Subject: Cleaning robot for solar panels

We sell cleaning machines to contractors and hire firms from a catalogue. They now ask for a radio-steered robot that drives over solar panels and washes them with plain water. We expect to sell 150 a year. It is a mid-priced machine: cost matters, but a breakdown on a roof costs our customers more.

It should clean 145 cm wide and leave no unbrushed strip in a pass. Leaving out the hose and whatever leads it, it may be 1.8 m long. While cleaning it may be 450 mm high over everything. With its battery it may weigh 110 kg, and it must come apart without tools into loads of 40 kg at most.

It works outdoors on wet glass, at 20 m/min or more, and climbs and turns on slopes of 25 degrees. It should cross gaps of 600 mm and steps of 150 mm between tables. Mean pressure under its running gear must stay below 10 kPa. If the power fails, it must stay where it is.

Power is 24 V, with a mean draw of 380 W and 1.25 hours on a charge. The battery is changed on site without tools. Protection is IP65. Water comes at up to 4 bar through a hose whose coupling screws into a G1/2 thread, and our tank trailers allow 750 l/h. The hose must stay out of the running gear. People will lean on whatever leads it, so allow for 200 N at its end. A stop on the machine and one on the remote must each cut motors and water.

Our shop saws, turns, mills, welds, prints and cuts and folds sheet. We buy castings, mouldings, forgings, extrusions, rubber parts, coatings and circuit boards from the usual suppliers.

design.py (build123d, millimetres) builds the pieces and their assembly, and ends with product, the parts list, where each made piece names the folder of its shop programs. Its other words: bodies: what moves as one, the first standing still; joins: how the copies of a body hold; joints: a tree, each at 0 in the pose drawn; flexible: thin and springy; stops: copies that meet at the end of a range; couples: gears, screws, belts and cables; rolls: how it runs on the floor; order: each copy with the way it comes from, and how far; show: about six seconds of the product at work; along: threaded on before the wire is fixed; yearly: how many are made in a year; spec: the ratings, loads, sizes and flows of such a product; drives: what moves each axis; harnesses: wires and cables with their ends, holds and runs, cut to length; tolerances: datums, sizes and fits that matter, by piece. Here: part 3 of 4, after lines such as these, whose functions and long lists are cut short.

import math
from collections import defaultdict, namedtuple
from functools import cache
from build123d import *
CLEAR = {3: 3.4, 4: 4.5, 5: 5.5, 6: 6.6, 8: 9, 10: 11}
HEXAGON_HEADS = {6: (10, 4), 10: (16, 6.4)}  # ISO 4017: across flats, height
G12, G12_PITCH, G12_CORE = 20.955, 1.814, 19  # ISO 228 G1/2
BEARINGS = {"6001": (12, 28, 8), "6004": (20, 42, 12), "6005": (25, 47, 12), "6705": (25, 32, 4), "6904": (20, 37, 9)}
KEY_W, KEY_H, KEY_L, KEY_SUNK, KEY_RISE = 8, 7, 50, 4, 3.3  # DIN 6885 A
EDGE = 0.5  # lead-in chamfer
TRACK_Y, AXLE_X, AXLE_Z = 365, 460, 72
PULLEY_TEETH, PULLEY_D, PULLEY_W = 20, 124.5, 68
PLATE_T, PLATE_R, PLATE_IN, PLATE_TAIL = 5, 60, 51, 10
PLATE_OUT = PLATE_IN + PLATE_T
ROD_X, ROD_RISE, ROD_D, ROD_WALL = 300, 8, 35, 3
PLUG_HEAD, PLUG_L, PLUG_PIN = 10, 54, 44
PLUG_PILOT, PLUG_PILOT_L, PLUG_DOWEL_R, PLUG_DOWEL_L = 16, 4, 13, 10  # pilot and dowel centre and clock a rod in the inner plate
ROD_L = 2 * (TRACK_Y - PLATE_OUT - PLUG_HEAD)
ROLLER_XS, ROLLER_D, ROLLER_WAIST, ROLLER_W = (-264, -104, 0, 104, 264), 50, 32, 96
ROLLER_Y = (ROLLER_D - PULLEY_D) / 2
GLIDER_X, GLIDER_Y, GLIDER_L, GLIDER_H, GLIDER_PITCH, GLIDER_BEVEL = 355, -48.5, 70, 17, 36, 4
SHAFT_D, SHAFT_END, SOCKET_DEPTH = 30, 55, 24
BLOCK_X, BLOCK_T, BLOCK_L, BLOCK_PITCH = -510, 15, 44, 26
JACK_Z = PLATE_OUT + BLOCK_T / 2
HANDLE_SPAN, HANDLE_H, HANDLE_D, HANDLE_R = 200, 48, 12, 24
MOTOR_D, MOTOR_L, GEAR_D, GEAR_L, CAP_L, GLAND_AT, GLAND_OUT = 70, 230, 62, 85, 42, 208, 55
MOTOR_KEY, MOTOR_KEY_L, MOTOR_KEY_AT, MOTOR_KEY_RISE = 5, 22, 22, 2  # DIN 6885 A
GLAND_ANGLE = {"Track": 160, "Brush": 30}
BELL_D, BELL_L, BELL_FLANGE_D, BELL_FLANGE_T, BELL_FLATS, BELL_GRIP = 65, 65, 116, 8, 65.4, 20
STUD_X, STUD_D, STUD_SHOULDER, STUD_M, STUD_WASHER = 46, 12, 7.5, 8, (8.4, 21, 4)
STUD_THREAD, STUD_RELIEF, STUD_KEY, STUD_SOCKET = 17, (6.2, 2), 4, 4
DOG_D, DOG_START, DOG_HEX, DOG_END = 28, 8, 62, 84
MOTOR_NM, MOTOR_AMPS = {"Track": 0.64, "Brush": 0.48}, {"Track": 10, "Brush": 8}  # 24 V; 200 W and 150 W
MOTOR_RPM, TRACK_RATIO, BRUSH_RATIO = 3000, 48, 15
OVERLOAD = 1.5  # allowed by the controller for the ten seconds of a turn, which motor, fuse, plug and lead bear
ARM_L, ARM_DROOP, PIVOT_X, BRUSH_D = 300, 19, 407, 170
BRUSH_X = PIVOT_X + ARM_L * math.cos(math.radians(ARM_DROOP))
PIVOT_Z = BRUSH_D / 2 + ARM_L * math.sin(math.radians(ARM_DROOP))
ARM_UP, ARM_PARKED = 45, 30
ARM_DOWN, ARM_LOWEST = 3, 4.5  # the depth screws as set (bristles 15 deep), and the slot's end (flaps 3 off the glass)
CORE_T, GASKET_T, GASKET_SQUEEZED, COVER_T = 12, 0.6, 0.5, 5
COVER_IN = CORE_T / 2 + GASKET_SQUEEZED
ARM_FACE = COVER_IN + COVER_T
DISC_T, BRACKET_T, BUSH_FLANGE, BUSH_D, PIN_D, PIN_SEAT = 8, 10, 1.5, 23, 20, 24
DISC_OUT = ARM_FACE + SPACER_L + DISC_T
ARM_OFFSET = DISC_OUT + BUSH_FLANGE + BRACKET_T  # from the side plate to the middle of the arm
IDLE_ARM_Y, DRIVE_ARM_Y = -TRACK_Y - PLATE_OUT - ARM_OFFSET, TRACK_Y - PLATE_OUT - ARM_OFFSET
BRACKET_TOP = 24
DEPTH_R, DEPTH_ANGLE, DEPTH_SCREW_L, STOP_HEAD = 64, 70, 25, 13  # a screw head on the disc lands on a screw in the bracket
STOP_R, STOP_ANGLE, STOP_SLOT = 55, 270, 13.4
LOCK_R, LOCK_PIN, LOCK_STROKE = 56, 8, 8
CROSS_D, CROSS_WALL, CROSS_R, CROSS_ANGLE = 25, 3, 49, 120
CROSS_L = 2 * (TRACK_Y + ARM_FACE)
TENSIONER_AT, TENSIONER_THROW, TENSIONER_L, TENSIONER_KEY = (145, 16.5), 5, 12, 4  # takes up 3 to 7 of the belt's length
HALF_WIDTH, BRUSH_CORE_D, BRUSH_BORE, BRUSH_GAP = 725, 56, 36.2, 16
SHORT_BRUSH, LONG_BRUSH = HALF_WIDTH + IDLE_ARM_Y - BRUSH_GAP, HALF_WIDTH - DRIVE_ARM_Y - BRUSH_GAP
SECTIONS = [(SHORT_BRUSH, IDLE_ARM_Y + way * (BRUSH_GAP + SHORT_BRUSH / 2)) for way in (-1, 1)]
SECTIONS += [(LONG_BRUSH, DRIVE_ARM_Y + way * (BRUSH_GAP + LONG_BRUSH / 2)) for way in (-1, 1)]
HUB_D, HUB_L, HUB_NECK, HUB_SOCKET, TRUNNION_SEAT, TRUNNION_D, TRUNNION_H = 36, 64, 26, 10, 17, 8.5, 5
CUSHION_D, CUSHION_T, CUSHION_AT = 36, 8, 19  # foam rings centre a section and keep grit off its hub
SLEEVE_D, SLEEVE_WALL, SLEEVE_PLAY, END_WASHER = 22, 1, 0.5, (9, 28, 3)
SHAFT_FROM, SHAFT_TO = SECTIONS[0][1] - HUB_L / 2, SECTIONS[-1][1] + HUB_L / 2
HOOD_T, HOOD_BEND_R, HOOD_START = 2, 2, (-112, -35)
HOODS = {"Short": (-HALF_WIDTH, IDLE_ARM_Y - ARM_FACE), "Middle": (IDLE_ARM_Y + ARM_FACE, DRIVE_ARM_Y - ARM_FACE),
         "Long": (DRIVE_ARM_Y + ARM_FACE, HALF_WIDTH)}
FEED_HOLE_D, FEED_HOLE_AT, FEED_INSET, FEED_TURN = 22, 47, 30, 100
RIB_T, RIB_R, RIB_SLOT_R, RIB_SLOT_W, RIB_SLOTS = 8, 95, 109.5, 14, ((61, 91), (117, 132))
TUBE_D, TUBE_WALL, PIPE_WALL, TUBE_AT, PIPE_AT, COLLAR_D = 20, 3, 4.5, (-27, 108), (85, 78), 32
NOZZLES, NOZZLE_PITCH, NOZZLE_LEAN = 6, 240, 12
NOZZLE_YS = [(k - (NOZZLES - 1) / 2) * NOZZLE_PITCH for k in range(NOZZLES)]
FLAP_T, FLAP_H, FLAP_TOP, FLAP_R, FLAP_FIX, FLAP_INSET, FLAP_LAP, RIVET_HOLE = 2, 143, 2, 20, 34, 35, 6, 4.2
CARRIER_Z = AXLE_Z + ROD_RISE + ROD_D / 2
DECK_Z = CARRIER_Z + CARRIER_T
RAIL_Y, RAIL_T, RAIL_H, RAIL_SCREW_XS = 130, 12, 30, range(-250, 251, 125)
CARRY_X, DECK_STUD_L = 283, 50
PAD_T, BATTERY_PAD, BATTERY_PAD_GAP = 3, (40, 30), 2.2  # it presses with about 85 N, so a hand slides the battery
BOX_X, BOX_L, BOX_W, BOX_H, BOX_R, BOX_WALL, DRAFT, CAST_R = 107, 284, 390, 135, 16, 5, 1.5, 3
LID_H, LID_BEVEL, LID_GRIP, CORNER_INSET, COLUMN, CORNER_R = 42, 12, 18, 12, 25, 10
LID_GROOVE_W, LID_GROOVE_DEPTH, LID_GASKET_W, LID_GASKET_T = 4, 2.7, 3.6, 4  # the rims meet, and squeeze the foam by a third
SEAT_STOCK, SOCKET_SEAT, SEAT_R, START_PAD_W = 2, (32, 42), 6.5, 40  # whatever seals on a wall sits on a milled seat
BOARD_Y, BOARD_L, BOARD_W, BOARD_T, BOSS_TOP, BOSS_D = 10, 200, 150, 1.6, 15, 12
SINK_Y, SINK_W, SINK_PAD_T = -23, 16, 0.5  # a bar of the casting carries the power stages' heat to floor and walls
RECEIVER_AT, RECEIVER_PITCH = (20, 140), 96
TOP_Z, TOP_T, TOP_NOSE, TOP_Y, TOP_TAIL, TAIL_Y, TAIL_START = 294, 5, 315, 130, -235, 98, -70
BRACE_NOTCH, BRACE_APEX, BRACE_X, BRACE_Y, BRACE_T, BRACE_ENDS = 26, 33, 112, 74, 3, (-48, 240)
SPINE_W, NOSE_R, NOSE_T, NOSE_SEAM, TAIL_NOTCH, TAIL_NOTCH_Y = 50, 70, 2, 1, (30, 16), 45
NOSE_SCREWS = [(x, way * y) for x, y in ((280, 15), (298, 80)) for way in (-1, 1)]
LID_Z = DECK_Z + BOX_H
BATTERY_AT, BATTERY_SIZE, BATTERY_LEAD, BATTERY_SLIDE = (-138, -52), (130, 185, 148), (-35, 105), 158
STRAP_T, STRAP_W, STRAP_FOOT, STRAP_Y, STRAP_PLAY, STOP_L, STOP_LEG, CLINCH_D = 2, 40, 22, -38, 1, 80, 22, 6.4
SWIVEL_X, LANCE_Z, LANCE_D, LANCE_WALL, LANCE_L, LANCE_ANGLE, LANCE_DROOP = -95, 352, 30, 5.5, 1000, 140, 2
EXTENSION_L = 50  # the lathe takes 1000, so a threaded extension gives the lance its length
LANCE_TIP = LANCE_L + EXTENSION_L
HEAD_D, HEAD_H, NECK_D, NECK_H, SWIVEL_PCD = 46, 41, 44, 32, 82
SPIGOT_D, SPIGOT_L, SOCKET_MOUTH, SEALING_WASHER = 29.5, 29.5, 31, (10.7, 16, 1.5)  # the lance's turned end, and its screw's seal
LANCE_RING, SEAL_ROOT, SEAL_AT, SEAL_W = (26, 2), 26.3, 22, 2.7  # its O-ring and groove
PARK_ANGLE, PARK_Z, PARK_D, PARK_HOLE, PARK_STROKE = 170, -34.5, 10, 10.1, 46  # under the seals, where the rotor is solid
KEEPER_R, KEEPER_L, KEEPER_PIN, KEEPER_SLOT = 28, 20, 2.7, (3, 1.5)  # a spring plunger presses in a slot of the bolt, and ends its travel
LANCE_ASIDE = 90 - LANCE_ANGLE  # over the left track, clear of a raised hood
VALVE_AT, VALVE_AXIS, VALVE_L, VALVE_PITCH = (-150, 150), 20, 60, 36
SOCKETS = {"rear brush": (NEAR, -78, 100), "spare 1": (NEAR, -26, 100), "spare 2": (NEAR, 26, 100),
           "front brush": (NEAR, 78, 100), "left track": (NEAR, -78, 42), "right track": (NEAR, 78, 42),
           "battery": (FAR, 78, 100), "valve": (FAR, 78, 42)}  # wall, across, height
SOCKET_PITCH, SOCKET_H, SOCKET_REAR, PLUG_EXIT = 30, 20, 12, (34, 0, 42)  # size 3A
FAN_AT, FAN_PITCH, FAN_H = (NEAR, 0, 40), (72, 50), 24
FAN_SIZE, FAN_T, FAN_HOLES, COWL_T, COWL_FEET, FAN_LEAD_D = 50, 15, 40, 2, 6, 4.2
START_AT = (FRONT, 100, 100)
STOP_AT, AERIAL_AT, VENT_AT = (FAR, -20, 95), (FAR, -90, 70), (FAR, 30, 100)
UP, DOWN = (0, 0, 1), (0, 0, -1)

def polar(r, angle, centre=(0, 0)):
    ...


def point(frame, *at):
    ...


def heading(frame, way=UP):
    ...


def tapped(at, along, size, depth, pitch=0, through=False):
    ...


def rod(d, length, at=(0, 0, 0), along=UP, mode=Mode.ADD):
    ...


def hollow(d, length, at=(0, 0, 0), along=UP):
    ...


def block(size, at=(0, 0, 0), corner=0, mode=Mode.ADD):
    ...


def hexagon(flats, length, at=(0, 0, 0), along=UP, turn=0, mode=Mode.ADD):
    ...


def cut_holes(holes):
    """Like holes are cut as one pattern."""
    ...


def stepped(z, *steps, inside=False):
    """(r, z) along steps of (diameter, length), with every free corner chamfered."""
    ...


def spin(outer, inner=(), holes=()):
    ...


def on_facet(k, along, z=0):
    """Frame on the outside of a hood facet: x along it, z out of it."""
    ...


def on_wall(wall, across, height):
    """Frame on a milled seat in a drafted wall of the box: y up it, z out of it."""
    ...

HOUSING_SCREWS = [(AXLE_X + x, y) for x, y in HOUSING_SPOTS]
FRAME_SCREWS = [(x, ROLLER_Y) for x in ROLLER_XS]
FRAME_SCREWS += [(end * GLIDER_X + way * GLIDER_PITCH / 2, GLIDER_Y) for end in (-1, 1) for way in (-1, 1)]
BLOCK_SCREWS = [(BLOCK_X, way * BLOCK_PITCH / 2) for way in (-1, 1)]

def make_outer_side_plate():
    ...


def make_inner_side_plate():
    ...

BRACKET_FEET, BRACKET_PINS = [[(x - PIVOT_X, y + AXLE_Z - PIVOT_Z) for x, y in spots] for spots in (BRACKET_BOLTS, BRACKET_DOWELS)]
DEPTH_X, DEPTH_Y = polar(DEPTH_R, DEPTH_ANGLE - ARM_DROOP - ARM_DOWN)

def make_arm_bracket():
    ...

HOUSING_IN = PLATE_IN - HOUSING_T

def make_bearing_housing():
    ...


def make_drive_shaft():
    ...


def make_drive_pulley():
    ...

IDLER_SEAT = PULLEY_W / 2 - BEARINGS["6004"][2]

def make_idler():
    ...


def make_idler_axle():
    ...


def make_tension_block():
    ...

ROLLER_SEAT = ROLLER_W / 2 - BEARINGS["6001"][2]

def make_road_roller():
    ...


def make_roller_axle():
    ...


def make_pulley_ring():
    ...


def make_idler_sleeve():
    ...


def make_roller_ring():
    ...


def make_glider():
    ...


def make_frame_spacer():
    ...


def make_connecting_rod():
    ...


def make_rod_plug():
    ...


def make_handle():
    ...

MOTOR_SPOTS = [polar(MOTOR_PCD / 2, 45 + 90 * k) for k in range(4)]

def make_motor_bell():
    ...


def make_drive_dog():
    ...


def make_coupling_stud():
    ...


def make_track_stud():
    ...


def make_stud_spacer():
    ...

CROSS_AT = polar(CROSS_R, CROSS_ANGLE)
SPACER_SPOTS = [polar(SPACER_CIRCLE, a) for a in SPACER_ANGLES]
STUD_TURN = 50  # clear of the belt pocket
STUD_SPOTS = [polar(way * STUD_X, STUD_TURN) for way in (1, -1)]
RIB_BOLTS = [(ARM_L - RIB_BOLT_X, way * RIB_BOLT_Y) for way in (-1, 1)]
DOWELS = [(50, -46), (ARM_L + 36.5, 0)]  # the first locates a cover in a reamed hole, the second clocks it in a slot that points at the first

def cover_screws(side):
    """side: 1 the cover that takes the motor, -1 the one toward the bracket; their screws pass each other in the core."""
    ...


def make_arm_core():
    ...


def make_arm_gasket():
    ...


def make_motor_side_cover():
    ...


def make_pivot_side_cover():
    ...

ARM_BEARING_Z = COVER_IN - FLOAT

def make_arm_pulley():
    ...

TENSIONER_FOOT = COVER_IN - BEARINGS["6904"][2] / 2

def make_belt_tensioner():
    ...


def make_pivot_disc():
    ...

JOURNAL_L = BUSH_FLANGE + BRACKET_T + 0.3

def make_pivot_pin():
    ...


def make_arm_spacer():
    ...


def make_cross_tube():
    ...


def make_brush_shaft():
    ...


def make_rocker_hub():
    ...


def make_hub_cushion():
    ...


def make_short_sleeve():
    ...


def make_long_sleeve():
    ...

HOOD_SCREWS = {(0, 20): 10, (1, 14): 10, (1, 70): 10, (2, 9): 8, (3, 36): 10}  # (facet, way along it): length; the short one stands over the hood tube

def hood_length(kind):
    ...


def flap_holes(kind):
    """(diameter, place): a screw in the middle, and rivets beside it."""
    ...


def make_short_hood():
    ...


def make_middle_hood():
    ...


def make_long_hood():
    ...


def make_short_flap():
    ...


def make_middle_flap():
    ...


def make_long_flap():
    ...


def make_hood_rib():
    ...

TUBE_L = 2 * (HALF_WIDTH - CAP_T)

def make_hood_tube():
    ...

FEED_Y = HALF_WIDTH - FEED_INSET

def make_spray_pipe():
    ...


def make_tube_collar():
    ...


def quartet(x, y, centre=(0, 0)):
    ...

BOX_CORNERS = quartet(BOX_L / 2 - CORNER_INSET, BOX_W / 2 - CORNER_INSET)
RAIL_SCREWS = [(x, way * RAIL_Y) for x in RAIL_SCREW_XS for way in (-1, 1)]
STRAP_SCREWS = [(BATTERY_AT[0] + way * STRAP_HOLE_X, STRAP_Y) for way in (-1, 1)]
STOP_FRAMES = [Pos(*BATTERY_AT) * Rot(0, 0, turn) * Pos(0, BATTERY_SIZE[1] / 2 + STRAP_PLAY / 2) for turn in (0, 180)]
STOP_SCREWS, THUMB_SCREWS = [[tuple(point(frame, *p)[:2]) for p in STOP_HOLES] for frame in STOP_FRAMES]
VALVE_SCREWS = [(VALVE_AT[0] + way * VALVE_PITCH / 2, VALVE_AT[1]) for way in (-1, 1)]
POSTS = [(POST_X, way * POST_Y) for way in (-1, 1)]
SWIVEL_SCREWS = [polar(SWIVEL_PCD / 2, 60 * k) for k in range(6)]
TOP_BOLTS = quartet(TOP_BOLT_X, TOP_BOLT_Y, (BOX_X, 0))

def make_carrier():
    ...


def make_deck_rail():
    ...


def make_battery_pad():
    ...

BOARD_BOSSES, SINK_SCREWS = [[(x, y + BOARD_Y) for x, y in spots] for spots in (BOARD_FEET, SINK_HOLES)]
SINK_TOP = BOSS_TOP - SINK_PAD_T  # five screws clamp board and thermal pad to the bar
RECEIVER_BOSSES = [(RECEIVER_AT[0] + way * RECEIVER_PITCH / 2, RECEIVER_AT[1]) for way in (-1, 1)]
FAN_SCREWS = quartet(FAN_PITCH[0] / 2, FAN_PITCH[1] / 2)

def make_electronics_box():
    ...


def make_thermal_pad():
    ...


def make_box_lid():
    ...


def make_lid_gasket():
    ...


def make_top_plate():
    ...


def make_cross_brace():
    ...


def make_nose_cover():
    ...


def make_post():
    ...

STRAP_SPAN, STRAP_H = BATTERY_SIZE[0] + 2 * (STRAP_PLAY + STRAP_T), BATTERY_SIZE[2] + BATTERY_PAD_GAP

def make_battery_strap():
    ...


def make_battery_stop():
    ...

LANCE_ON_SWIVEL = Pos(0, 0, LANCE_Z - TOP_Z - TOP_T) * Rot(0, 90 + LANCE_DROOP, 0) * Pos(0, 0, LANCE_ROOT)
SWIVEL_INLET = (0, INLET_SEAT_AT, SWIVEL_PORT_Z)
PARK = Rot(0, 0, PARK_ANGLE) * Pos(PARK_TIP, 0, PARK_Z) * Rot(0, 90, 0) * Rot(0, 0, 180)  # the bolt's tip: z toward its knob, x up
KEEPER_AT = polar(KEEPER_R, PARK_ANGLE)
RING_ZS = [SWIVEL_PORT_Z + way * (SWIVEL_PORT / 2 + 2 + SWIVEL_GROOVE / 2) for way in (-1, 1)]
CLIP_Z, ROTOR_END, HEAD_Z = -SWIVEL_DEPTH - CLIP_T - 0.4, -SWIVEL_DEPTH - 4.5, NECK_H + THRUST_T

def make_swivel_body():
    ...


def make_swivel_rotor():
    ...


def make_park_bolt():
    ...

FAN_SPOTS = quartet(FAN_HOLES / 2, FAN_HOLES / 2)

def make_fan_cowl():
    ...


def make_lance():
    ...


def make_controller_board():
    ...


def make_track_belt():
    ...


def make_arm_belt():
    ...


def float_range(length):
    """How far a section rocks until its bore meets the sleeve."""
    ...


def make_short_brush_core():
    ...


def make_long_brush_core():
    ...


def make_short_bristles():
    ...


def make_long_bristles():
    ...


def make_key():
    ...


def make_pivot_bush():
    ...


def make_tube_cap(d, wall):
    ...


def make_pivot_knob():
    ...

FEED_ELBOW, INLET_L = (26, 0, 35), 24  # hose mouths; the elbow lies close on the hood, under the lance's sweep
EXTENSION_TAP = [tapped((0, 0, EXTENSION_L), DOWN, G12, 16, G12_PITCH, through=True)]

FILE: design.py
@cache
def make_lance_extension():
    with BuildPart() as extension:
        spin(stepped(-12, (G12, 12), (LANCE_D, EXTENSION_L)), holes=EXTENSION_TAP)
        Hole(6)
    return extension.part


@cache
def make_hose_nipple():
    with BuildPart() as nipple:
        spin(stepped(-12, (G12, 12), (25, 22), (17, 7), (13, 3), (16, 12)))
        hexagon(27, 18, (0, 0, 2))
        Hole(4.5)
    return nipple.part


VALVE_TAPS = [tapped((way * VALVE_PITCH / 2, 0, 0), UP, 4, 8, through=True) for way in (-1, 1)]
VALVE_TAPS += [tapped((way * VALVE_L / 2, 0, VALVE_AXIS), (-way, 0, 0), G12, 14, G12_PITCH, through=True) for way in (-1, 1)]
VALVE_LEAD = (0, 30, 62)


@cache
def make_water_valve():
    with BuildPart() as valve:
        block((VALVE_L, 36, 38), corner=4)
        rod(16, 46, (0, 0, 38))
        cut_holes(VALVE_TAPS)
        hollow(12, VALVE_L, (-VALVE_L / 2, 0, VALVE_AXIS), (1, 0, 0))
    return valve.part


@cache
def make_valve_coil():
    with BuildPart() as coil:
        block((38, 34, 42), (0, 0, 38), corner=6)
        rod(12, VALVE_LEAD[1], (0, 0, VALVE_LEAD[2]), (0, 1, 0))
        hollow(16, 90)
    return coil.part


REGULATOR_INLET = (25, 0, 48)


@cache
def make_regulator():
    x = REGULATOR_INLET[0]
    with BuildPart() as regulator:
        rod(G12, 12, along=(-1, 0, 0))
        rod(36, 50, along=(1, 0, 0))
        rod(28, 74, along=(1, 0, 0))
        rod(20, REGULATOR_INLET[2], (x, 0, 0))
        rod(12, 44, (x, 0, 0), (0, 1, 1))
        rod(42, 20, (x, 30, 30), (0, 1, 1))
        hollow(12, x + 18, (-12, 0, 0), (1, 0, 0))
        hollow(7, REGULATOR_INLET[2], (x, 0, 0))
    return regulator.part


TEE_RUN, TEE_BRANCH = (-46, 0, 0), (-20, 26, 0)  # hose mouths


@cache
def make_tee():
    with BuildPart() as tee:
        rod(G12, 12, along=(1, 0, 0))
        hexagon(24, 8, along=(-1, 0, 0))
        rod(18, -TEE_RUN[0], along=(-1, 0, 0))
        rod(16, TEE_BRANCH[1], (TEE_BRANCH[0], 0, 0), (0, 1, 0))
        hollow(7, 12 - TEE_RUN[0], TEE_RUN, (1, 0, 0))
        hollow(6, TEE_BRANCH[1], TEE_BRANCH, (0, -1, 0))
    return tee.part


@cache
def make_battery():
    with BuildPart() as battery:
        block(BATTERY_SIZE, corner=8)
        fillet(battery.edges().group_by(Axis.Z)[-1], 4)
        length, width, high = BATTERY_SIZE
        with BuildSketch(Plane.XY.offset(high - 28)):  # seam of its lid
            Rectangle(length + 2, width + 2)
            RectangleRounded(length - 2, width - 2, 7, mode=Mode.SUBTRACT)
        extrude(amount=1.5, mode=Mode.SUBTRACT)
        block((96, 70, 30), (0, 47 - width / 2, high - 30), corner=10, mode=Mode.SUBTRACT)  # sunk handle
        rod(12, 100, (-50, 47 - width / 2, high - 7), (1, 0, 0))
        for k in range(3):  # charge lamps
            hollow(6, 1, (length / 2 - 20, -width / 2, 65 + 18 * k), (0, 1, 0))
        rod(20, 16, (BATTERY_LEAD[0], BATTERY_SIZE[1] / 2, BATTERY_LEAD[1]), (0, 1, 0))
    return battery.part


@cache
def make_socket():
    with BuildPart() as socket:
        block((28, 40, 3), corner=6)
        block((24, 24, SOCKET_H), corner=3)
        rod(20, SOCKET_REAR, along=DOWN)
        rod(6, 35, (-17.5, 0, 10), (1, 0, 0))
        block((20, 20, 12), (0, 0, SOCKET_H - 12), corner=2, mode=Mode.SUBTRACT)
        for way in (-1, 1):
            block((2, 14, 24), (way * 14.5, 0, 5))  # cheeks of the locking lever
            hollow(CLEAR[3], 3, (0, way * SOCKET_PITCH / 2, 0))
    return socket.part


@cache
def make_plug():
    with BuildPart() as plug:
        block((27, 27, PLUG_EXIT[2] + 13 - SOCKET_H), (0, 0, SOCKET_H), corner=4)
        fillet(plug.edges().group_by(Axis.Z)[-1], 3)
        block((20, 20, 11), (0, 0, SOCKET_H - 11), corner=2)
        rod(18, PLUG_EXIT[0], (0, 0, PLUG_EXIT[2]), (1, 0, 0))
        hexagon(20, 9, (19, 0, PLUG_EXIT[2]), (1, 0, 0))
    return plug.part


@cache
def make_socket_cap():
    with BuildPart() as cap:
        block((27, 27, 12), (0, 0, SOCKET_H), corner=4)
        fillet(cap.edges().group_by(Axis.Z)[-1], 2)
        block((20, 20, 6), (0, 0, SOCKET_H - 6), corner=2)
    return cap.part


@cache
def make_fan():
    with BuildPart() as fan:
        block((FAN_SIZE, FAN_SIZE, FAN_T), corner=4)
        hollow(FAN_SIZE - 3, FAN_T)
        rod(24, FAN_T - 1)
        with BuildSketch():
            for turn in (45, -45):
                Rectangle(FAN_SIZE - 1, 2, rotation=turn)
        extrude(amount=2)
        with Locations((0, 0, 8)), PolarLocations(16.5, 7):
            Box(11.5, 13, 1.2, rotation=(40, 0, 0))
        with Locations(*FAN_SPOTS):
            Hole(4.3 / 2)
    return fan.part


BUTTON_REAR = 34


@cache
def make_stop_button():
    with BuildPart() as button:
        spin([*stepped(-BUTTON_REAR, (19, BUTTON_REAR - 12), (22, 12), (28, 6), (18, 10))[:-2], (9, 16), (20, 16), (20, 23), (16, 28), (8, 30)])
    return button.part


@cache
def make_start_button():
    with BuildPart() as button:
        spin(stepped(-BUTTON_REAR, (19, BUTTON_REAR - 12), (22, 12), (26, 3), (17, 2)))
    return button.part


@cache
def make_aerial():
    with BuildPart() as aerial:
        spin([(6, -10), (6, 0), (20, 0), (20, 10), (17, 15), (10, 17)])
    return aerial.part


@cache
def make_vent():
    with BuildPart() as vent:
        spin(stepped(-8, (12, 8), (16, 7)))
        hexagon(17, 3)
    return vent.part


RECEIVER_SIZE = (80, 50, 26)


@cache
def make_receiver():
    with BuildPart() as receiver:
        block(RECEIVER_SIZE, corner=4)
        block((RECEIVER_PITCH + 12, 30, 2), corner=4)
        with GridLocations(RECEIVER_PITCH, 0, 2, 1):
            Hole(CLEAR[3] / 2)
    return receiver.part


# ---------------------------------------------------------------- where each copy sits, and the order of assembly
# Screws and studs in tapped holes are set with threadlocker, which also seals those that pass the wall of the box
places, bodies = defaultdict(list), defaultdict(list, chassis=[])
joins, joints, stops, couples, drives, order, wheels = [], [], [], [], [], [], []
ACROSS = Rot(90, 0, 0)  # x forward, y up, z toward the right-hand side
FLIP = Rot(180, 0, 0)
RADIAL = Rot(-90, 0, 0)  # z along the frame's y


def copy(piece, frame, body="chassis"):
    places[piece].append(frame)
    name = f"{piece}-{len(places[piece])}"
    bodies[body].append(name)
    return name


def put(steps, names, frame=Location(), way=UP, travel=40):
    steps.append({"put": names, "from": heading(frame, way), "travel": travel} if steps else {"put": names})


def led_in(steps, *moves):
    """The last step comes in by several moves, which are given from its place outward."""
    steps[-1] = {"put": steps[-1]["put"], "path": [list(move) for move in moves]}


def fit(steps, piece, frame, body="chassis", way=UP, travel=40):
    """One copy, which comes in along an axis of its own frame."""
    name = copy(piece, frame, body)
    put(steps, [name], frame, way, travel)
    return name

def fit_all(steps, piece, frames, body="chassis", way=UP, travel=40):
    names = [copy(piece, frame, body) for frame in frames]
    put(steps, names, frames[0], way, travel)
    return names


def spots_on(frame, spots, z, side=1):
    """Frames at height z whose own z points up (side 1) or down (side -1)."""
    return [frame * Pos(*p, z) * (Location() if side > 0 else FLIP) for p in spots]


def group(name, steps):
    order.append({"group": name, "steps": steps})
    return ["@" + name]


def hinge(name, on, frame, way=DOWN, **more):
    joints.append({"name": name, "type": "hinge", "on": on, "moves": name, "at": point(frame, 0, 0, 0), "axis": heading(frame, way), **more})


def bearing(steps, size, frame, inner_body, outer_body, travel=40):
    rings = [copy(f"Bearing {size} inner", frame, inner_body), copy(f"Bearing {size} outer", frame, outer_body)]
    put(steps, rings, frame, UP, travel)
    return rings


def press(*pairs):
    joins.extend([a, b, "press"] for a, b in pairs)


def cap_ends(steps, piece, tube, frame, length, body):
    for side in (1, -1):
        press((*fit_all(steps, piece, spots_on(frame, [(0, 0)], side * length / 2, side), body, travel=15), tube))


def plunger(steps, lock, frame):
    """An index plunger, drawn back to its rest position."""
    pair = [copy("Plunger body", frame), copy("Plunger pin", frame, lock)]
    put(steps, pair, frame)
    hinge(lock, "chassis", frame, type="slide", range=[0, LOCK_STROKE], holds_by=pair)


glands = {}


def motor_unit(kind, joint, face, fixed):
    """Gearmotor, dog and bell; face: the coupling face, z toward the motor."""
    frame, steps = face * Pos(0, 0, BELL_L) * Rot(0, 180, 0), []
    case, output = copy(f"{kind} motor", frame, fixed), copy(f"{kind} motor output", frame, joint)
    put(steps, [case, output])
    fit(steps, "Drive dog", frame, joint)
    fit(steps, "Set screw M4x5", frame * Pos(DOG_D / 2, 0, MOTOR_KEY_AT) * Rot(0, 90, 0), joint)
    fit(steps, "Motor bell", frame, fixed, travel=100)
    fit_all(steps, "Cap screw M5x30", spots_on(frame, MOTOR_SPOTS, BELL_GRIP), fixed, travel=90)
    ratio, efficiency = (TRACK_RATIO, 0.8) if kind == "Track" else (BRUSH_RATIO, 0.85)
    rated = round(MOTOR_NM[kind] * ratio * efficiency, 1)
    drives.append({"joint": joint, "by": [case, output], "rated": rated, "peak": round(OVERLOAD * rated, 1), "speed": 6 * MOTOR_RPM / ratio, "brake": kind == "Track"})
    way = (*polar(1, GLAND_ANGLE[kind]), 0)
    glands[joint] = {"on": case, "by": "lead", "at": point(frame, *polar(GLAND_OUT, GLAND_ANGLE[kind]), -GLAND_AT), "out": heading(frame, way)}
    return group(joint + " motor", steps)


Bracket = namedtuple("Bracket", "frame stops")
brackets = {}


def side_frame(track, frame, side, arm):
    """A side plate with its bearing housing, tension block and arm bracket; side: 1 outer, -1 inner."""
    steps, outward = [], (0, 0, side)
    fit(steps, "Outer side plate" if side > 0 else "Inner side plate", frame * Pos(0, 0, PLATE_IN if side > 0 else -PLATE_OUT))
    seat = spots_on(frame, [(AXLE_X, 0)], side * HOUSING_IN, side)[0]
    fit(steps, "Bearing housing", seat, way=DOWN)
    fit_all(steps, "Countersunk screw M5x16", spots_on(frame, HOUSING_SCREWS, side * PLATE_OUT, side))
    fit_all(steps, "Tension block", spots_on(frame, [(BLOCK_X, 0)], side * PLATE_OUT, side))
    fit_all(steps, "Countersunk screw M5x16", spots_on(frame, BLOCK_SCREWS, side * PLATE_IN, -side))
    foot = frame * Rot(0, 90 - 90 * side, 0) * Pos(PIVOT_X, PIVOT_Z - AXLE_Z, PLATE_OUT)
    bracket = fit(steps, "Arm bracket", foot)
    press(*[(dowel, bracket) for dowel in fit_all(steps, "Bracket dowel", spots_on(foot, BRACKET_PINS, -PLATE_T))])
    fit_all(steps, "Button screw M6x14", spots_on(foot, BRACKET_FEET, -PLATE_T, -1))
    bush = fit(steps, "Pivot bush", foot * Pos(0, 0, BRACKET_T))
    press((bush, bracket))
    upper = fit(steps, "Stop screw", foot * Pos(*polar(STOP_R, STOP_ANGLE), BRACKET_T))
    fit(steps, "Jam nut", foot * Pos(DEPTH_X, BRACKET_TOP, BRACKET_T / 2) * RADIAL)
    lower = fit(steps, "Depth screw", foot * Pos(DEPTH_X, DEPTH_Y - STOP_HEAD / 2 - HEXAGON_HEADS[6][1], BRACKET_T / 2) * RADIAL)
    brackets[arm, side] = Bracket(foot, (lower, upper))
    plunger(steps, f"{arm} {track.split()[0]} lock", foot * Pos(LOCK_R, 0) * FLIP)
    if side > 0:
        fit(steps, "Handle", frame * Pos(0, 0, PLATE_OUT))
        fit_all(steps, "Button screw M6x16", spots_on(frame, [(-HANDLE_SPAN / 2, 0), (HANDLE_SPAN / 2, 0)], PLATE_IN, -1))
    else:
        fit_all(steps, "Track stud", spots_on(frame, [(AXLE_X - STUD_X, 0), (AXLE_X + STUD_X, 0)], -PLATE_OUT, -1))
    return group(f"{track} {'outer' if side > 0 else 'inner'} frame", steps)


def free_wheel(name, axle_piece, wheel_piece, ring_piece, size, seat, frame):
    """A wheel on two ball bearings and a fixed axle."""
    steps = []
    wheel = fit(steps, wheel_piece, frame, name)
    _, first = bearing(steps, size, frame * FLIP * Pos(0, 0, seat), "chassis", name, 60)
    fit(steps, axle_piece, frame, travel=130)
    _, second = bearing(steps, size, frame * Pos(0, 0, seat), "chassis", name, 60)
    for side in (1, -1):
        fit_all(steps, ring_piece, spots_on(frame, [(0, 0)], side * (seat + BEARINGS[size][2]), side))
    press((first, wheel), (second, wheel))
    hinge(name, "chassis", Pos(frame.position), (0, 1, 0))
    return group(name, steps), wheel


def track_unit(hand, half, arms):
    """arms: the brush units that its outer and its inner plate carry."""
    track, frame = f"{hand} track", half * Pos(0, -TRACK_Y, AXLE_Z) * ACROSS
    outer_frame = side_frame(track, frame, 1, arms[0])
    inner_frame = side_frame(track, frame, -1, arms[1])
    axis, steps = frame * Pos(AXLE_X, 0), []
    shaft = fit(steps, "Drive shaft", axis, track)
    key = fit(steps, "Key", axis * Pos(SHAFT_D / 2 - KEY_SUNK, 0), track, (1, 0, 0))
    pulley = fit(steps, "Drive pulley", axis, track, travel=100)
    fit(steps, "Pulley ring", axis * Pos(0, 0, PULLEY_W / 2), track)
    press((pulley, shaft))
    for side in (1, -1):
        press((bearing(steps, "6005", *spots_on(axis, [(0, 0)], side * HOUSING_IN, side), track, "chassis")[0], shaft))
    hinge(track, "chassis", Pos(axis.position), (0, 1, 0))
    drive = group(track + " pulley", steps)
    idler_group, idler = free_wheel(f"{hand} idler", "Idler axle", "Idler", "Idler sleeve", "6004", IDLER_SEAT, frame * Pos(-AXLE_X, 0))
    rollers = [free_wheel(f"{hand} roller {k}", "Roller axle", "Road roller", "Roller ring", "6001", ROLLER_SEAT, frame * Pos(x, ROLLER_Y))
               for k, x in enumerate(ROLLER_XS, 1)]
    steps = []
    put(steps, inner_frame)
    for roller, _ in rollers:
        put(steps, roller, frame)
    fit_all(steps, "Glider", spots_on(frame, [(-GLIDER_X, GLIDER_Y), (GLIDER_X, GLIDER_Y)], 0))
    fit_all(steps, "Countersunk screw M5x16", spots_on(frame, FRAME_SCREWS, -PLATE_OUT, -1))
    put(steps, drive, frame, travel=120)
    put(steps, idler_group, frame, travel=130)
    rods = [(-ROD_X, ROD_RISE), (ROD_X, ROD_RISE)]
    fit_all(steps, "Frame spacer", spots_on(frame, rods, 0), travel=110)
    belt = fit(steps, "Track belt", frame, travel=130)
    put(steps, outer_frame, frame, travel=60)
    fit_all(steps, "Countersunk screw M5x16", spots_on(frame, FRAME_SCREWS, PLATE_OUT))
    fit_all(steps, "Jam nut", [frame * Pos(BLOCK_X + BLOCK_T / 2, 0, z) * Rot(0, 90, 0) for z in (-JACK_Z, JACK_Z)], way=(0, 1, 0), travel=70)
    fit_all(steps, "Jack screw", [frame * Pos(BLOCK_X - BLOCK_T / 2, 0, z) * Rot(0, -90, 0) * Rot(0, 0, 30) for z in (-JACK_Z, JACK_Z)], travel=90)
    followers = {f"{hand} idler": idler, **{f"{hand} roller {k}": wheel for k, (_, wheel) in enumerate(rollers, 1)}}
    couples.extend({"follows": name, "drive": track, "between": [wheel, pulley], "belt": belt} for name, wheel in followers.items())
    wheels.append([track, pulley])
    return group(track, steps), frame, rods


def connecting_rod(name, x):
    frame, steps = Pos(x, 0, AXLE_Z + ROD_RISE) * ACROSS, []
    tube = fit(steps, "Connecting rod", frame)
    for end in (frame, frame * Rot(0, 180, 0)):
        seat = end * Pos(0, 0, -ROD_L / 2 - PLUG_HEAD)
        plug = fit(steps, "Rod plug", seat, way=DOWN, travel=60)
        joins.append([plug, tube, "glue"])
        press((fit(steps, "Rod pin", seat * Pos(0, -ROD_D / 2, PLUG_PIN) * RADIAL), plug))
        press((fit(steps, "Rod dowel", seat * Pos(0, PLUG_DOWEL_R, EDGE - PLUG_PILOT_L), way=DOWN), plug))
    return group(name, steps)


def carrier_arm(name, frame, arm, top, tip, top_turn):
    """One sealed belt arm with its pivot disc; top and tip are the bodies of its two pulleys."""
    steps = []
    disc = fit(steps, "Pivot disc", frame * Pos(0, 0, -DISC_OUT), arm)
    press((fit(steps, "Pivot pin", frame * Pos(0, 0, -DISC_OUT), arm), disc))
    rest = fit(steps, "Stop screw", frame * Pos(*polar(DEPTH_R, DEPTH_ANGLE), -DISC_OUT) * FLIP, arm)
    disc_group, steps = group(name + " disc", steps), []
    idler, seat = name + " tensioner", frame * Pos(*TENSIONER_AT, -COVER_IN) * Pos(TENSIONER_THROW, 0)
    eccentric = fit(steps, "Belt tensioner", seat, arm)
    inner, roller = bearing(steps, "6904", seat * Pos(0, 0, TENSIONER_FOOT), arm, idler)
    press((inner, eccentric))
    hinge(idler, arm, seat)
    tensioner, pulleys, pulley_groups = group(idler, steps), [], []
    for end, body, seat in (("top", top, frame * Rot(0, 0, top_turn)), ("tip", tip, frame * Pos(ARM_L, 0) * Rot(0, 0, ARM_DROOP - 90) * FLIP)):
        steps = []
        pulleys.append(fit(steps, "Arm pulley", seat, body))
        for side in (1, -1):
            press((bearing(steps, "6705", *spots_on(seat, [(0, 0)], side * ARM_BEARING_Z, side), body, arm)[0], pulleys[-1]))
        pulley_groups.append(group(f"{name} {end} pulley", steps))
    steps, squeeze = [], (GASKET_T - GASKET_SQUEEZED) / 2
    fit(steps, "Pivot side cover", frame * Pos(0, 0, -COVER_IN), arm)
    fit(steps, "Arm gasket", frame * Pos(0, 0, -COVER_IN - squeeze), arm)
    core = fit(steps, "Arm core", frame * Pos(0, 0, -CORE_T / 2), arm)
    press(*[(dowel, core) for dowel in fit_all(steps, "Arm dowel", spots_on(frame, DOWELS, -10), arm)])
    fit_all(steps, "Countersunk screw M4x12", spots_on(frame, cover_screws(-1), -ARM_FACE, -1), arm)
    put(steps, pulley_groups[0], frame)
    belt = fit(steps, "Arm belt", frame, arm)
    put(steps, pulley_groups[1], frame)
    put(steps, tensioner, frame)
    couples.append({"follows": idler, "drive": top, "between": [roller, pulleys[0]], "belt": belt, "crossed": True})
    fit(steps, "Arm gasket", frame * Pos(0, 0, CORE_T / 2 - squeeze), arm)
    fit(steps, "Motor side cover", frame * Pos(0, 0, COVER_IN), arm)
    fit_all(steps, "Countersunk screw M4x12", spots_on(frame, cover_screws(1), ARM_FACE), arm)
    fit_all(steps, "Countersunk screw M4x12", spots_on(frame, [TENSIONER_AT], -ARM_FACE, -1), arm)
    fit(steps, "Tensioner plug", frame * Pos(*TENSIONER_AT, ARM_FACE), arm)
    fit_all(steps, "Coupling stud", spots_on(frame, STUD_SPOTS, ARM_FACE), arm)
    fit_all(steps, "Arm spacer", spots_on(frame, SPACER_SPOTS, -ARM_FACE, -1), arm)
    put(steps, disc_group, frame, DOWN)
    fit_all(steps, "Countersunk screw M5x35", spots_on(frame, SPACER_SPOTS, -DISC_OUT, -1), arm, travel=50)
    return group(name, steps), pulleys, belt, (rest, disc)


def brush_section(name, shaft, frame, length, sides):
    """A roller brush on its rocker hub; sides: the ends of the hub that carry a sleeve."""
    kind, steps = "Short" if length == SHORT_BRUSH else "Long", []
    hub = fit(steps, "Rocker hub", frame, shaft)
    cushions = [fit(steps, "Hub cushion", *spots_on(frame, [(0, 0)], side * CUSHION_AT, side), shaft) for side in (1, -1)]
    sleeves = [fit(steps, f"{kind} sleeve", *spots_on(frame, [(0, 0)], side * (HUB_L / 2 - HUB_SOCKET), side), shaft) for side in sides]
    joins.extend([piece, hub, "glue"] for piece in cushions + sleeves)
    put(steps, [copy(f"{kind} brush core", frame, name), copy(f"{kind} bristles", frame, name)], frame, UP, length + 20)
    for turn in (0, 180):
        fit(steps, "Trunnion screw", frame * Rot(0, 0, turn) * Pos(0, TRUNNION_SEAT) * RADIAL, shaft, travel=BRUSH_D / 2)
    rock = [-float_range(length), float_range(length)]
    hinge(name, shaft, frame, type="ball", range={"tilt": rock, "lean": rock, "turn": [-0.2, 0.2]}, holds_by="load")
    return group(name, steps)


feeds, cross_tubes = {}, {}


def brush_unit(end, half):
    arm, motor, brush, spare = f"{end} arm", f"{end} brush", f"{end} brush shaft", f"{end} spare drive"
    idle, driven = [half * Pos(PIVOT_X, y, PIVOT_Z) * ACROSS * Rot(0, 0, -ARM_DROOP) for y in (IDLE_ARM_Y, DRIVE_ARM_Y)]
    axis = half * Pos(BRUSH_X, 0, BRUSH_D / 2) * ACROSS
    shaft = axis * Rot(0, 0, -90)
    hinge(arm, "chassis", driven * Pos(0, 0, BRACKET_T / 2 - ARM_OFFSET), UP, range=[-ARM_DOWN, ARM_UP], holds_by="load",
          after={"lance": LANCE_ASIDE, "lance lock": PARK_STROKE})  # at work it lies on its depth screws, and rides up over what it meets
    hinge(motor, arm, driven)
    hinge(brush, arm, driven * Pos(ARM_L, 0))
    hinge(spare, arm, idle)
    drive_arm, pulleys, belt, lugs = carrier_arm(f"{end} drive arm", driven, arm, motor, brush, STUD_TURN)
    couples.append({"follows": brush, "drive": motor, "between": pulleys[::-1], "belt": belt})
    stops.extend({"joint": arm, "at": at, "between": pair} for at, *pair in zip((-ARM_DOWN, ARM_UP), lugs, brackets[arm, -1].stops))
    idle_arm, pulleys, belt, _ = carrier_arm(f"{end} idle arm", idle, arm, spare, brush, STUD_TURN)
    couples.append({"follows": spare, "drive": brush, "between": pulleys, "belt": belt})
    motor_group = motor_unit("Brush", motor, driven * Pos(0, 0, ARM_FACE) * Rot(0, 0, STUD_TURN), arm)

    hoods = {}
    for kind, (_, far) in HOODS.items():
        frame, length, steps = axis * Pos(0, 0, -far), hood_length(kind), []
        fit(steps, f"{kind} hood", frame, arm)
        fit(steps, f"{kind} flap", frame * on_facet(4, 0) * Rot(0, 0, -90), arm)
        screw, *rivets = [frame * on_facet(4, FLAP_FIX, z) * Pos(0, 0, FLAP_T) for _, z in flap_holes(kind)]
        fit_all(steps, "Flap rivet", rivets, arm)
        fit(steps, "Flap screw", screw, arm)
        fit(steps, "Lock nut M5", screw * Pos(0, 0, -FLAP_T - HOOD_T) * FLIP, arm, travel=15)
        fit(steps, "Hood rib", frame, arm, DOWN)
        fit(steps, "Hood rib", frame * Pos(0, 0, length - RIB_T), arm)
        for (k, s), shank in HOOD_SCREWS.items():
            fit_all(steps, f"Button screw M4x{shank}", [frame * on_facet(k, s, z) for z in (RIB_T / 2, length - RIB_T / 2)], arm)
        hoods[kind] = group(f"{end} {kind.lower()} hood", steps)

    sections = [brush_section(f"{end} float {k}", brush, shaft * Pos(0, 0, -y), length, sides)
                for k, ((length, y), sides) in enumerate(zip(SECTIONS, ((-1,), (1, -1), (1, -1), (1,))), 1)]
    steps = []
    put(steps, drive_arm)
    put(steps, hoods["Middle"], axis, UP, 100)
    put(steps, idle_arm, axis, UP, 100)
    cross = idle * Pos(*CROSS_AT, -TRACK_Y)
    cross_tubes[end] = fit(steps, "Cross tube", cross, arm, travel=CROSS_L + 40), driven
    cap_ends(steps, "Cross tube cap", cross_tubes[end][0], cross, CROSS_L, arm)
    fit_all(steps, "Set screw M5x12", [f * Rot(0, 0, CROSS_ANGLE - 90) * Pos(0, CROSS_R + CROSS_D / 2 + 12) * RADIAL for f in (idle, driven)], arm)
    for kind, frame, side in (("Short", idle, 1), ("Long", driven, -1)):
        put(steps, hoods[kind], axis, (0, 0, side), hood_length(kind) + 20)
        fit_all(steps, "Cap screw M5x50", spots_on(frame, RIB_BOLTS, side * (ARM_FACE + RIB_T), side), arm, travel=55)
        fit_all(steps, "Lock nut M5", spots_on(frame, RIB_BOLTS, -side * (ARM_FACE + RIB_T), -side), arm, travel=15)
    for piece, at, lean in (("Hood tube", TUBE_AT, 0), ("Spray pipe", PIPE_AT, NOZZLE_LEAN)):
        tube = axis * Pos(*at) * Rot(0, 0, lean)
        collars = [tube * Pos(0, 0, -y) for y in (IDLE_ARM_Y, DRIVE_ARM_Y)]
        fit_all(steps, "Tube collar", collars, arm, (0, 1, 0), 50)
        name = fit(steps, piece, tube, arm, travel=2 * HALF_WIDTH + 20)
        if piece == "Hood tube":
            cap_ends(steps, "Hood tube cap", name, tube, TUBE_L, arm)
        fit_all(steps, "Set screw M5x6", [c * Pos(0, TUBE_D / 2 + 6) * RADIAL for c in collars], arm)
    fit_all(steps, "Nozzle", [tube * Pos(0, -TUBE_D / 2, z) * ACROSS for z in NOZZLE_YS], arm, travel=10)
    for side in (1, -1):
        fit_all(steps, "Pipe plug", spots_on(tube, [(0, 0)], side * HALF_WIDTH, side), arm)
    fit(steps, "Port plug", tube * Pos(0, TUBE_D / 2 + 3, heading(half, (FEED_Y, 0, 0))[0]) * RADIAL, arm)
    far = heading(half, (-1, 0, 0))[0]  # both hoods are fed at the left-hand end
    elbow = tube * Pos(0, TUBE_D / 2, far * FEED_Y) * RADIAL * Rot(0, 0, far * FEED_TURN)
    feeds[end] = {"on": fit(steps, "Feed elbow", elbow, arm), "by": "fitting", "at": point(elbow, *FEED_ELBOW), "out": heading(elbow, (1, 0, 0))}
    for section in sections[1:3]:
        put(steps, section, axis, (0, -1, 0), BRUSH_D)
    fit(steps, "Brush shaft", shaft, brush, DOWN, SHAFT_TO - SHAFT_FROM + LONG_BRUSH)
    for section, side, y in ((sections[0], 1, SHAFT_FROM), (sections[3], -1, SHAFT_TO)):
        put(steps, section, axis, (0, 0, side), LONG_BRUSH + 40)
        fit_all(steps, "Shaft end washer", spots_on(shaft, [(0, 0)], -y, side), brush, travel=LONG_BRUSH / 2)
        fit_all(steps, "Shaft end screw", spots_on(shaft, [(0, 0)], side * END_WASHER[2] - y, side), brush, travel=LONG_BRUSH / 2)
    put(steps, motor_group, driven, UP, 40)
    fit_all(steps, "Stud spacer", spots_on(idle, STUD_SPOTS, ARM_FACE), arm)
    for piece, z in (("Coupling washer", 0), ("Coupling nut", STUD_WASHER[2])):
        for spot in spots_on(driven, STUD_SPOTS, ARM_FACE + BELL_FLANGE_T + z):
            fit(steps, piece, spot, arm)
            aside = (spot.position - Vector(point(driven, 0, 0, ARM_FACE + BELL_FLANGE_T + z))) * 3
            led_in(steps, heading(spot, (0, 0, STUD_THREAD + 6)), aside)
        fit_all(steps, piece, spots_on(idle, STUD_SPOTS, ARM_FACE + BELL_FLANGE_T + z), arm)
    return group(f"{end} brush unit", steps)


BOX = Pos(BOX_X, 0, DECK_Z)
VALVE = Pos(*VALVE_AT, DECK_Z)
REGULATOR, TEE = VALVE * Pos(VALVE_L / 2, 0, VALVE_AXIS), VALVE * Pos(-VALVE_L / 2, 0, VALVE_AXIS)
SWIVEL = Pos(SWIVEL_X, 0, TOP_Z + TOP_T)
INLET = SWIVEL * Pos(SWIVEL_INLET) * RADIAL
LANCE = SWIVEL * Rot(0, 0, LANCE_ANGLE) * LANCE_ON_SWIVEL
COWL = BOX * on_wall(*FAN_AT) * Pos(0, 0, SEAT_STOCK)
FAN = COWL * Pos(0, 0, FAN_H - COWL_T - FAN_T)
RECEIVER = BOX * Pos(*RECEIVER_AT, BOSS_TOP)
sockets, plugs = {}, {}


def connector(name):
    """The socket of a port, and what is plugged into it."""
    if name == "battery":
        return "Power socket", "Power plug"
    if "track" in name or name == "valve":
        return "Socket", "Plug"
    return "Brush socket", "Socket cap" if "spare" in name else "Brush plug"


def central_unit():
    steps = []
    fit(steps, "Fan cowl", COWL)
    fit(steps, "Fan", FAN, way=DOWN)
    fit_all(steps, "Button screw M4x22", spots_on(COWL, FAN_SPOTS, FAN_H))
    fit_all(steps, "Lock nut M4", spots_on(FAN, FAN_SPOTS, 0, -1))
    fan, steps = group("fan", steps), []

    case = fit(steps, "Electronics box", BOX)
    fit(steps, "Gland", COWL * Pos(0, 0, -BOX_WALL - SEAT_STOCK) * FLIP, travel=15)
    put(steps, fan, COWL)
    fit_all(steps, "Fan screw", spots_on(COWL, FAN_SCREWS, FAN_H))
    fit(steps, "Thermal pad", BOX * Pos(0, BOARD_Y + SINK_Y, SINK_TOP), travel=BOX_H)
    fit(steps, "Controller board", BOX * Pos(0, BOARD_Y, BOSS_TOP), travel=BOX_H)
    fit(steps, "Receiver", RECEIVER, travel=BOX_H)
    fit_all(steps, "Cap screw M3x8", spots_on(BOX, BOARD_BOSSES + SINK_SCREWS, BOSS_TOP + BOARD_T) + spots_on(BOX, RECEIVER_BOSSES, BOSS_TOP + 2))
    for name, spot in SOCKETS.items():
        frame = BOX * on_wall(*spot)
        sockets[name] = fit(steps, connector(name)[0], frame)
        fit_all(steps, "Cap screw M3x8", spots_on(frame, [(0, -SOCKET_PITCH / 2), (0, SOCKET_PITCH / 2)], 3))
    for piece, spot in (("Start button", START_AT), ("Stop button", STOP_AT), ("Aerial", AERIAL_AT), ("Vent", VENT_AT)):
        fit(steps, piece, BOX * on_wall(*spot))
    joins.append([fit(steps, "Lid gasket", BOX * Pos(0, 0, BOX_H - (LID_GROOVE_DEPTH + LID_GASKET_T) / 2)), case, "glue"])
    fit(steps, "Box lid", Pos(BOX_X, 0, LID_Z))
    fit_all(steps, "Lid screw", spots_on(Pos(BOX_X, 0, LID_Z), BOX_CORNERS, LID_GRIP), travel=60)
    box, steps, here = group("electronics box", steps), [], Location()

    put(steps, [copy("Water valve", VALVE), copy("Valve coil", VALVE)])
    fit(steps, "Regulator", REGULATOR, way=(1, 0, 0))
    fit(steps, "Tee", TEE, way=(-1, 0, 0))
    valve, steps = group("water valve", steps), []

    fit(steps, "Lance", LANCE, "lance")
    fit(steps, "Lance O-ring", LANCE * Pos(0, 0, SEAL_AT + SEAL_W / 2), "lance", DOWN)
    fit(steps, "Lance extension", LANCE * Pos(0, 0, LANCE_L), "lance")
    fit(steps, "Hose nipple", LANCE * Pos(0, 0, LANCE_TIP), "lance")
    lance, steps = group("lance", steps), []

    fit(steps, "Swivel rotor", SWIVEL * Rot(0, 0, LANCE_ANGLE), "lance")
    for z in reversed(RING_ZS):
        fit(steps, "Swivel O-ring", SWIVEL * Pos(0, 0, z), "lance", DOWN)
    rotor, steps = group("swivel rotor", steps), []

    fit(steps, "Swivel body", SWIVEL)
    bolt = fit(steps, "Park bolt", SWIVEL * PARK, "lance lock")
    keeper = fit(steps, "Spring plunger", SWIVEL * Pos(*KEEPER_AT, PARK_Z + PARK_D / 2 - KEEPER_SLOT[1]))
    swivel, steps = group("swivel body", steps), []

    fit(steps, "Top plate", Pos(0, 0, TOP_Z))
    fit(steps, "Nose cover", Pos(0, 0, TOP_Z + TOP_T))
    fit_all(steps, "Button screw M4x10", spots_on(here, NOSE_SCREWS, TOP_Z + TOP_T + NOSE_T))
    put(steps, swivel, way=DOWN, travel=60)
    fit_all(steps, "Swivel screw", spots_on(SWIVEL, SWIVEL_SCREWS, 0))
    fit(steps, "Inlet fitting", INLET)
    fit(steps, "Thrust washer", SWIVEL * Pos(0, 0, NECK_H))
    put(steps, rotor, travel=90)
    fit(steps, "Circlip", SWIVEL * Pos(0, 0, CLIP_Z), "lance", DOWN)
    hinge("lance", "chassis", SWIVEL, UP, holds_by="load")  # it trails after the supply hose
    hinge("lance lock", "chassis", SWIVEL * PARK, type="slide", range=[0, PARK_STROKE], holds_by=[keeper, bolt], after={"lance": LANCE_ASIDE})
    put(steps, lance, LANCE, travel=50)
    fit(steps, "Sealing washer", SWIVEL * Pos(0, 0, HEAD_Z + HEAD_H), "lance")
    fit(steps, "Lance screw", SWIVEL * Pos(0, 0, HEAD_Z + HEAD_H + SEALING_WASHER[2]), "lance")
    top, steps = group("top plate", steps), []

    frame = Pos(BATTERY_AT[0], STRAP_Y, DECK_Z)
    joins.append([fit(steps, "Battery strap", frame), fit(steps, "Battery pad", frame * Pos(0, 0, STRAP_H - PAD_T), way=DOWN), "glue"])
    strap, steps = group("battery strap", steps), []

    carrier = fit(steps, "Carrier", Pos(0, 0, CARRIER_Z))
    press(*[(nut, carrier) for nut in fit_all(steps, "Clinch nut", spots_on(here, THUMB_SCREWS, CARRIER_Z, -1))])
    fit_all(steps, "Deck rail", spots_on(here, [(0, -RAIL_Y), (0, RAIL_Y)], CARRIER_Z - RAIL_H), way=DOWN)
    fit_all(steps, "Countersunk screw M5x16", spots_on(here, RAIL_SCREWS, DECK_Z))
    fit_all(steps, "Handle", [Pos(x, 0, DECK_Z) * Rot(0, 0, 90) for x in (-CARRY_X, CARRY_X)])
    fit_all(steps, "Post", spots_on(here, POSTS, DECK_Z))
    fit_all(steps, "Button screw M6x16", spots_on(here, quartet(CARRY_X, HANDLE_SPAN / 2) + POSTS, CARRIER_Z, -1))
    fit(steps, "Battery stop", Pos(0, 0, DECK_Z) * STOP_FRAMES[0])
    fit_all(steps, "Button screw M5x12", spots_on(here, STOP_SCREWS, DECK_Z + STRAP_T))
    put(steps, strap, travel=200)
    fit_all(steps, "Button screw M5x12", spots_on(here, STRAP_SCREWS, DECK_Z + STRAP_T))
    fit_all(steps, "Lock nut M5", spots_on(here, STOP_SCREWS + STRAP_SCREWS, CARRIER_Z, -1))
    put(steps, valve, travel=200)
    fit_all(steps, "Button screw M4x10", spots_on(here, VALVE_SCREWS, CARRIER_Z, -1))
    put(steps, box, travel=200)
    fit_all(steps, "Button screw M6x16", spots_on(Pos(BOX_X, 0), BOX_CORNERS, CARRIER_Z, -1))
    put(steps, top, travel=60)
    fit_all(steps, "Top plate screw", spots_on(here, POSTS, TOP_Z + TOP_T))
    fit(steps, "Cross brace", Pos(0, 0, TOP_Z + TOP_T))
    fit_all(steps, "Brace screw", spots_on(here, TOP_BOLTS, TOP_Z + TOP_T + BRACE_T))
    return group("central unit", steps)

def robot():
    halves = {"right": Location(), "left": Rot(0, 0, 180)}
    tracks = {"right": track_unit("right", halves["right"], ("front arm", "rear arm")),
              "left": track_unit("left", halves["left"], ("rear arm", "front arm"))}
    motors = {hand: motor_unit("Track", f"{hand} track", frame * Pos(AXLE_X, 0, -PLATE_OUT) * Rot(0, 180, 0), "chassis")
              for hand, (_, frame, _) in tracks.items()}
    rods = [connecting_rod("front rod", ROD_X), connecting_rod("rear rod", -ROD_X)]
    units = {"front": (brush_unit("front", halves["right"]), halves["right"]), "rear": (brush_unit("rear", halves["left"]), halves["left"])}
    centre, steps = central_unit(), []
    for hand, (track, frame, bolts) in tracks.items():
        put(steps, track, frame)
        if hand == "right":
            for bar in rods:
                put(steps, bar, frame, DOWN)
        fit_all(steps, "Washer M10", spots_on(frame, bolts, PLATE_OUT))
        fit_all(steps, "Rod bolt", spots_on(frame, bolts, PLATE_OUT + 2), travel=150)
    for hand, (_, frame, _) in tracks.items():
        put(steps, motors[hand], frame, DOWN)
        for piece, z in (("Coupling washer", 0), ("Coupling nut", STUD_WASHER[2])):
            fit_all(steps, piece, spots_on(frame, [(AXLE_X - STUD_X, 0), (AXLE_X + STUD_X, 0)], -PLATE_OUT - BELL_FLANGE_T - z, -1), travel=20)
    put(steps, centre, travel=200)
    for half in halves.values():
        fit_all(steps, "Deck knob", [half * Pos(ROD_X + ROD_D / 2, y, AXLE_Z + ROD_RISE) * Rot(0, 90, 0) for y in (-RAIL_Y, RAIL_Y)])
        led_in(steps, heading(half, (DECK_STUD_L + 20, 0, 0)), (0, 0, 150))
    for end, (unit, half) in units.items():
        put(steps, unit)
        led_in(steps, heading(half, (0, -20, 0)), (0, 0, 25), heading(half, (700, 0, 0)))
        fit_all(steps, "Pivot knob", [brackets[f"{end} arm", side].frame * Pos(0, 0, BRACKET_T + BUSH_FLANGE - JOURNAL_L) * FLIP for side in (1, -1)],
                f"{end} arm")
        led_in(steps, heading(half, (0, 25, 0)), heading(half, (75, 0, 100)), (0, 0, 100))
    # The battery is changed without tools: it is lowered between top plate and right track, slides under its strap, and two thumb screws hold the stop behind it.
    fit(steps, "Battery", Pos(*BATTERY_AT, DECK_Z))
    led_in(steps, (0, -BATTERY_SLIDE, 0), (0, 0, 270))
    fit(steps, "Battery stop", Pos(0, 0, DECK_Z) * STOP_FRAMES[1], travel=260)
    fit_all(steps, "Thumb screw", spots_on(Location(), THUMB_SCREWS, DECK_Z + STRAP_T), travel=260)
    for name, (wall, across, height) in sorted(SOCKETS.items(), key=lambda socket: socket[1][2]):
        frame = BOX * on_wall(wall, across, height) * Rot(0, 0, 180 * (across < 0))
        plug = fit(steps, connector(name)[1], frame)
        led_in(steps, heading(frame, (0, 0, 26)), (0, 0, 250))
        joins.append([plug, sockets[name], "clamp"])
        plugs[name] = {"on": sockets[name], "drawn": plug, "by": "heavy-duty", "at": point(frame, *PLUG_EXIT), "out": heading(frame, (1, 0, 0))}
    order.extend(steps)


robot()

if __name__ == "__main__":
    assembly = Compound(children=[
        *[place * make_outer_side_plate() for place in places["Outer side plate"]],  # Outer side plate
        *[place * make_inner_side_plate() for place in places["Inner side plate"]],  # Inner side plate
        *[place * make_arm_bracket() for place in places["Arm bracket"]],  # Arm bracket
        *[place * make_bearing_housing() for place in places["Bearing housing"]],  # Bearing housing
        *[place * make_drive_shaft() for place in places["Drive shaft"]],  # Drive shaft
        *[place * make_drive_pulley() for place in places["Drive pulley"]],  # Drive pulley
        *[place * make_idler() for place in places["Idler"]],  # Idler
        *[place * make_idler_axle() for place in places["Idler axle"]],  # Idler axle
        *[place * make_tension_block() for place in places["Tension block"]],  # Tension block
        *[place * make_road_roller() for place in places["Road roller"]],  # Road roller
        *[place * make_roller_axle() for place in places["Roller axle"]],  # Roller axle
        *[place * make_pulley_ring() for place in places["Pulley ring"]],  # Pulley ring
        *[place * make_idler_sleeve() for place in places["Idler sleeve"]],  # Idler sleeve
        *[place * make_roller_ring() for place in places["Roller ring"]],  # Roller ring
        *[place * make_glider() for place in places["Glider"]],  # Glider
        *[place * make_frame_spacer() for place in places["Frame spacer"]],  # Frame spacer
        *[place * make_connecting_rod() for place in places["Connecting rod"]],  # Connecting rod
        *[place * make_rod_plug() for place in places["Rod plug"]],  # Rod plug
        *[place * make_handle() for place in places["Handle"]],  # Handle
        *[place * make_motor_bell() for place in places["Motor bell"]],  # Motor bell
        *[place * make_drive_dog() for place in places["Drive dog"]],  # Drive dog
        *[place * make_coupling_stud() for place in places["Coupling stud"]],  # Coupling stud
        *[place * make_track_stud() for place in places["Track stud"]],  # Track stud
        *[place * make_stud_spacer() for place in places["Stud spacer"]],  # Stud spacer
        *[place * make_arm_core() for place in places["Arm core"]],  # Arm core
        *[place * make_arm_gasket() for place in places["Arm gasket"]],  # Arm gasket
        *[place * make_motor_side_cover() for place in places["Motor side cover"]],  # Motor side cover
        *[place * make_pivot_side_cover() for place in places["Pivot side cover"]],  # Pivot side cover
        *[place * make_arm_pulley() for place in places["Arm pulley"]],  # Arm pulley
        *[place * make_belt_tensioner() for place in places["Belt tensioner"]],  # Belt tensioner
        *[place * make_pivot_disc() for place in places["Pivot disc"]],  # Pivot disc
        *[place * make_pivot_pin() for place in places["Pivot pin"]],  # Pivot pin
        *[place * make_arm_spacer() for place in places["Arm spacer"]],  # Arm spacer
        *[place * make_cross_tube() for place in places["Cross tube"]],  # Cross tube
        *[place * make_brush_shaft() for place in places["Brush shaft"]],  # Brush shaft
        *[place * make_rocker_hub() for place in places["Rocker hub"]],  # Rocker hub
        *[place * make_hub_cushion() for place in places["Hub cushion"]],  # Hub cushion
        *[place * make_short_sleeve() for place in places["Short sleeve"]],  # Short sleeve
        *[place * make_long_sleeve() for place in places["Long sleeve"]],  # Long sleeve
        *[place * make_short_hood() for place in places["Short hood"]],  # Short hood
        *[place * make_middle_hood() for place in places["Middle hood"]],  # Middle hood
        *[place * make_long_hood() for place in places["Long hood"]],  # Long hood
        *[place * make_short_flap() for place in places["Short flap"]],  # Short flap
        *[place * make_middle_flap() for place in places["Middle flap"]],  # Middle flap
        *[place * make_long_flap() for place in places["Long flap"]],  # Long flap
        *[place * make_hood_rib() for place in places["Hood rib"]],  # Hood rib
        *[place * make_hood_tube() for place in places["Hood tube"]],  # Hood tube
        *[place * make_spray_pipe() for place in places["Spray pipe"]],  # Spray pipe
        *[place * make_tube_collar() for place in places["Tube collar"]],  # Tube collar
        *[place * make_carrier() for place in places["Carrier"]],  # Carrier
        *[place * make_deck_rail() for place in places["Deck rail"]],  # Deck rail
        *[place * make_electronics_box() for place in places["Electronics box"]],  # Electronics box
        *[place * make_box_lid() for place in places["Box lid"]],  # Box lid
        *[place * make_lid_gasket() for place in places["Lid gasket"]],  # Lid gasket
        *[place * make_top_plate() for place in places["Top plate"]],  # Top plate
        *[place * make_cross_brace() for place in places["Cross brace"]],  # Cross brace
        *[place * make_nose_cover() for place in places["Nose cover"]],  # Nose cover
        *[place * make_post() for place in places["Post"]],  # Post
        *[place * make_battery_strap() for place in places["Battery strap"]],  # Battery strap
        *[place * make_battery_stop() for place in places["Battery stop"]],  # Battery stop
        *[place * make_lance() for place in places["Lance"]],  # Lance
        *[place * make_swivel_body() for place in places["Swivel body"]],  # Swivel body
        *[place * make_swivel_rotor() for place in places["Swivel rotor"]],  # Swivel rotor
        *[place * make_park_bolt() for place in places["Park bolt"]],  # Park bolt
        *[place * make_fan_cowl() for place in places["Fan cowl"]],  # Fan cowl
        *[place * make_thermal_pad() for place in places["Thermal pad"]],  # Thermal pad
        *[place * make_battery_pad() for place in places["Battery pad"]],  # Battery pad
        *[place * make_controller_board() for place in places["Controller board"]],  # Controller board
        *[place * make_track_belt() for place in places["Track belt"]],  # Track belt
        *[place * make_arm_belt() for place in places["Arm belt"]],  # Arm belt
        *[place * make_short_brush_core() for place in places["Short brush core"]],  # Short brush core
        *[place * make_short_bristles() for place in places["Short bristles"]],  # Short bristles
        *[place * make_long_brush_core() for place in places["Long brush core"]],  # Long brush core
        *[place * make_long_bristles() for place in places["Long bristles"]],  # Long bristles
        *[place * make_key() for place in places["Key"]],  # Key
        *[place * make_pivot_bush() for place in places["Pivot bush"]],  # Pivot bush
        *[place * make_tube_cap(CROSS_D, CROSS_WALL) for place in places["Cross tube cap"]],  # Cross tube cap
        *[place * make_tube_cap(TUBE_D, TUBE_WALL) for place in places["Hood tube cap"]],  # Hood tube cap
        *[place * make_pivot_knob() for place in places["Pivot knob"]],  # Pivot knob
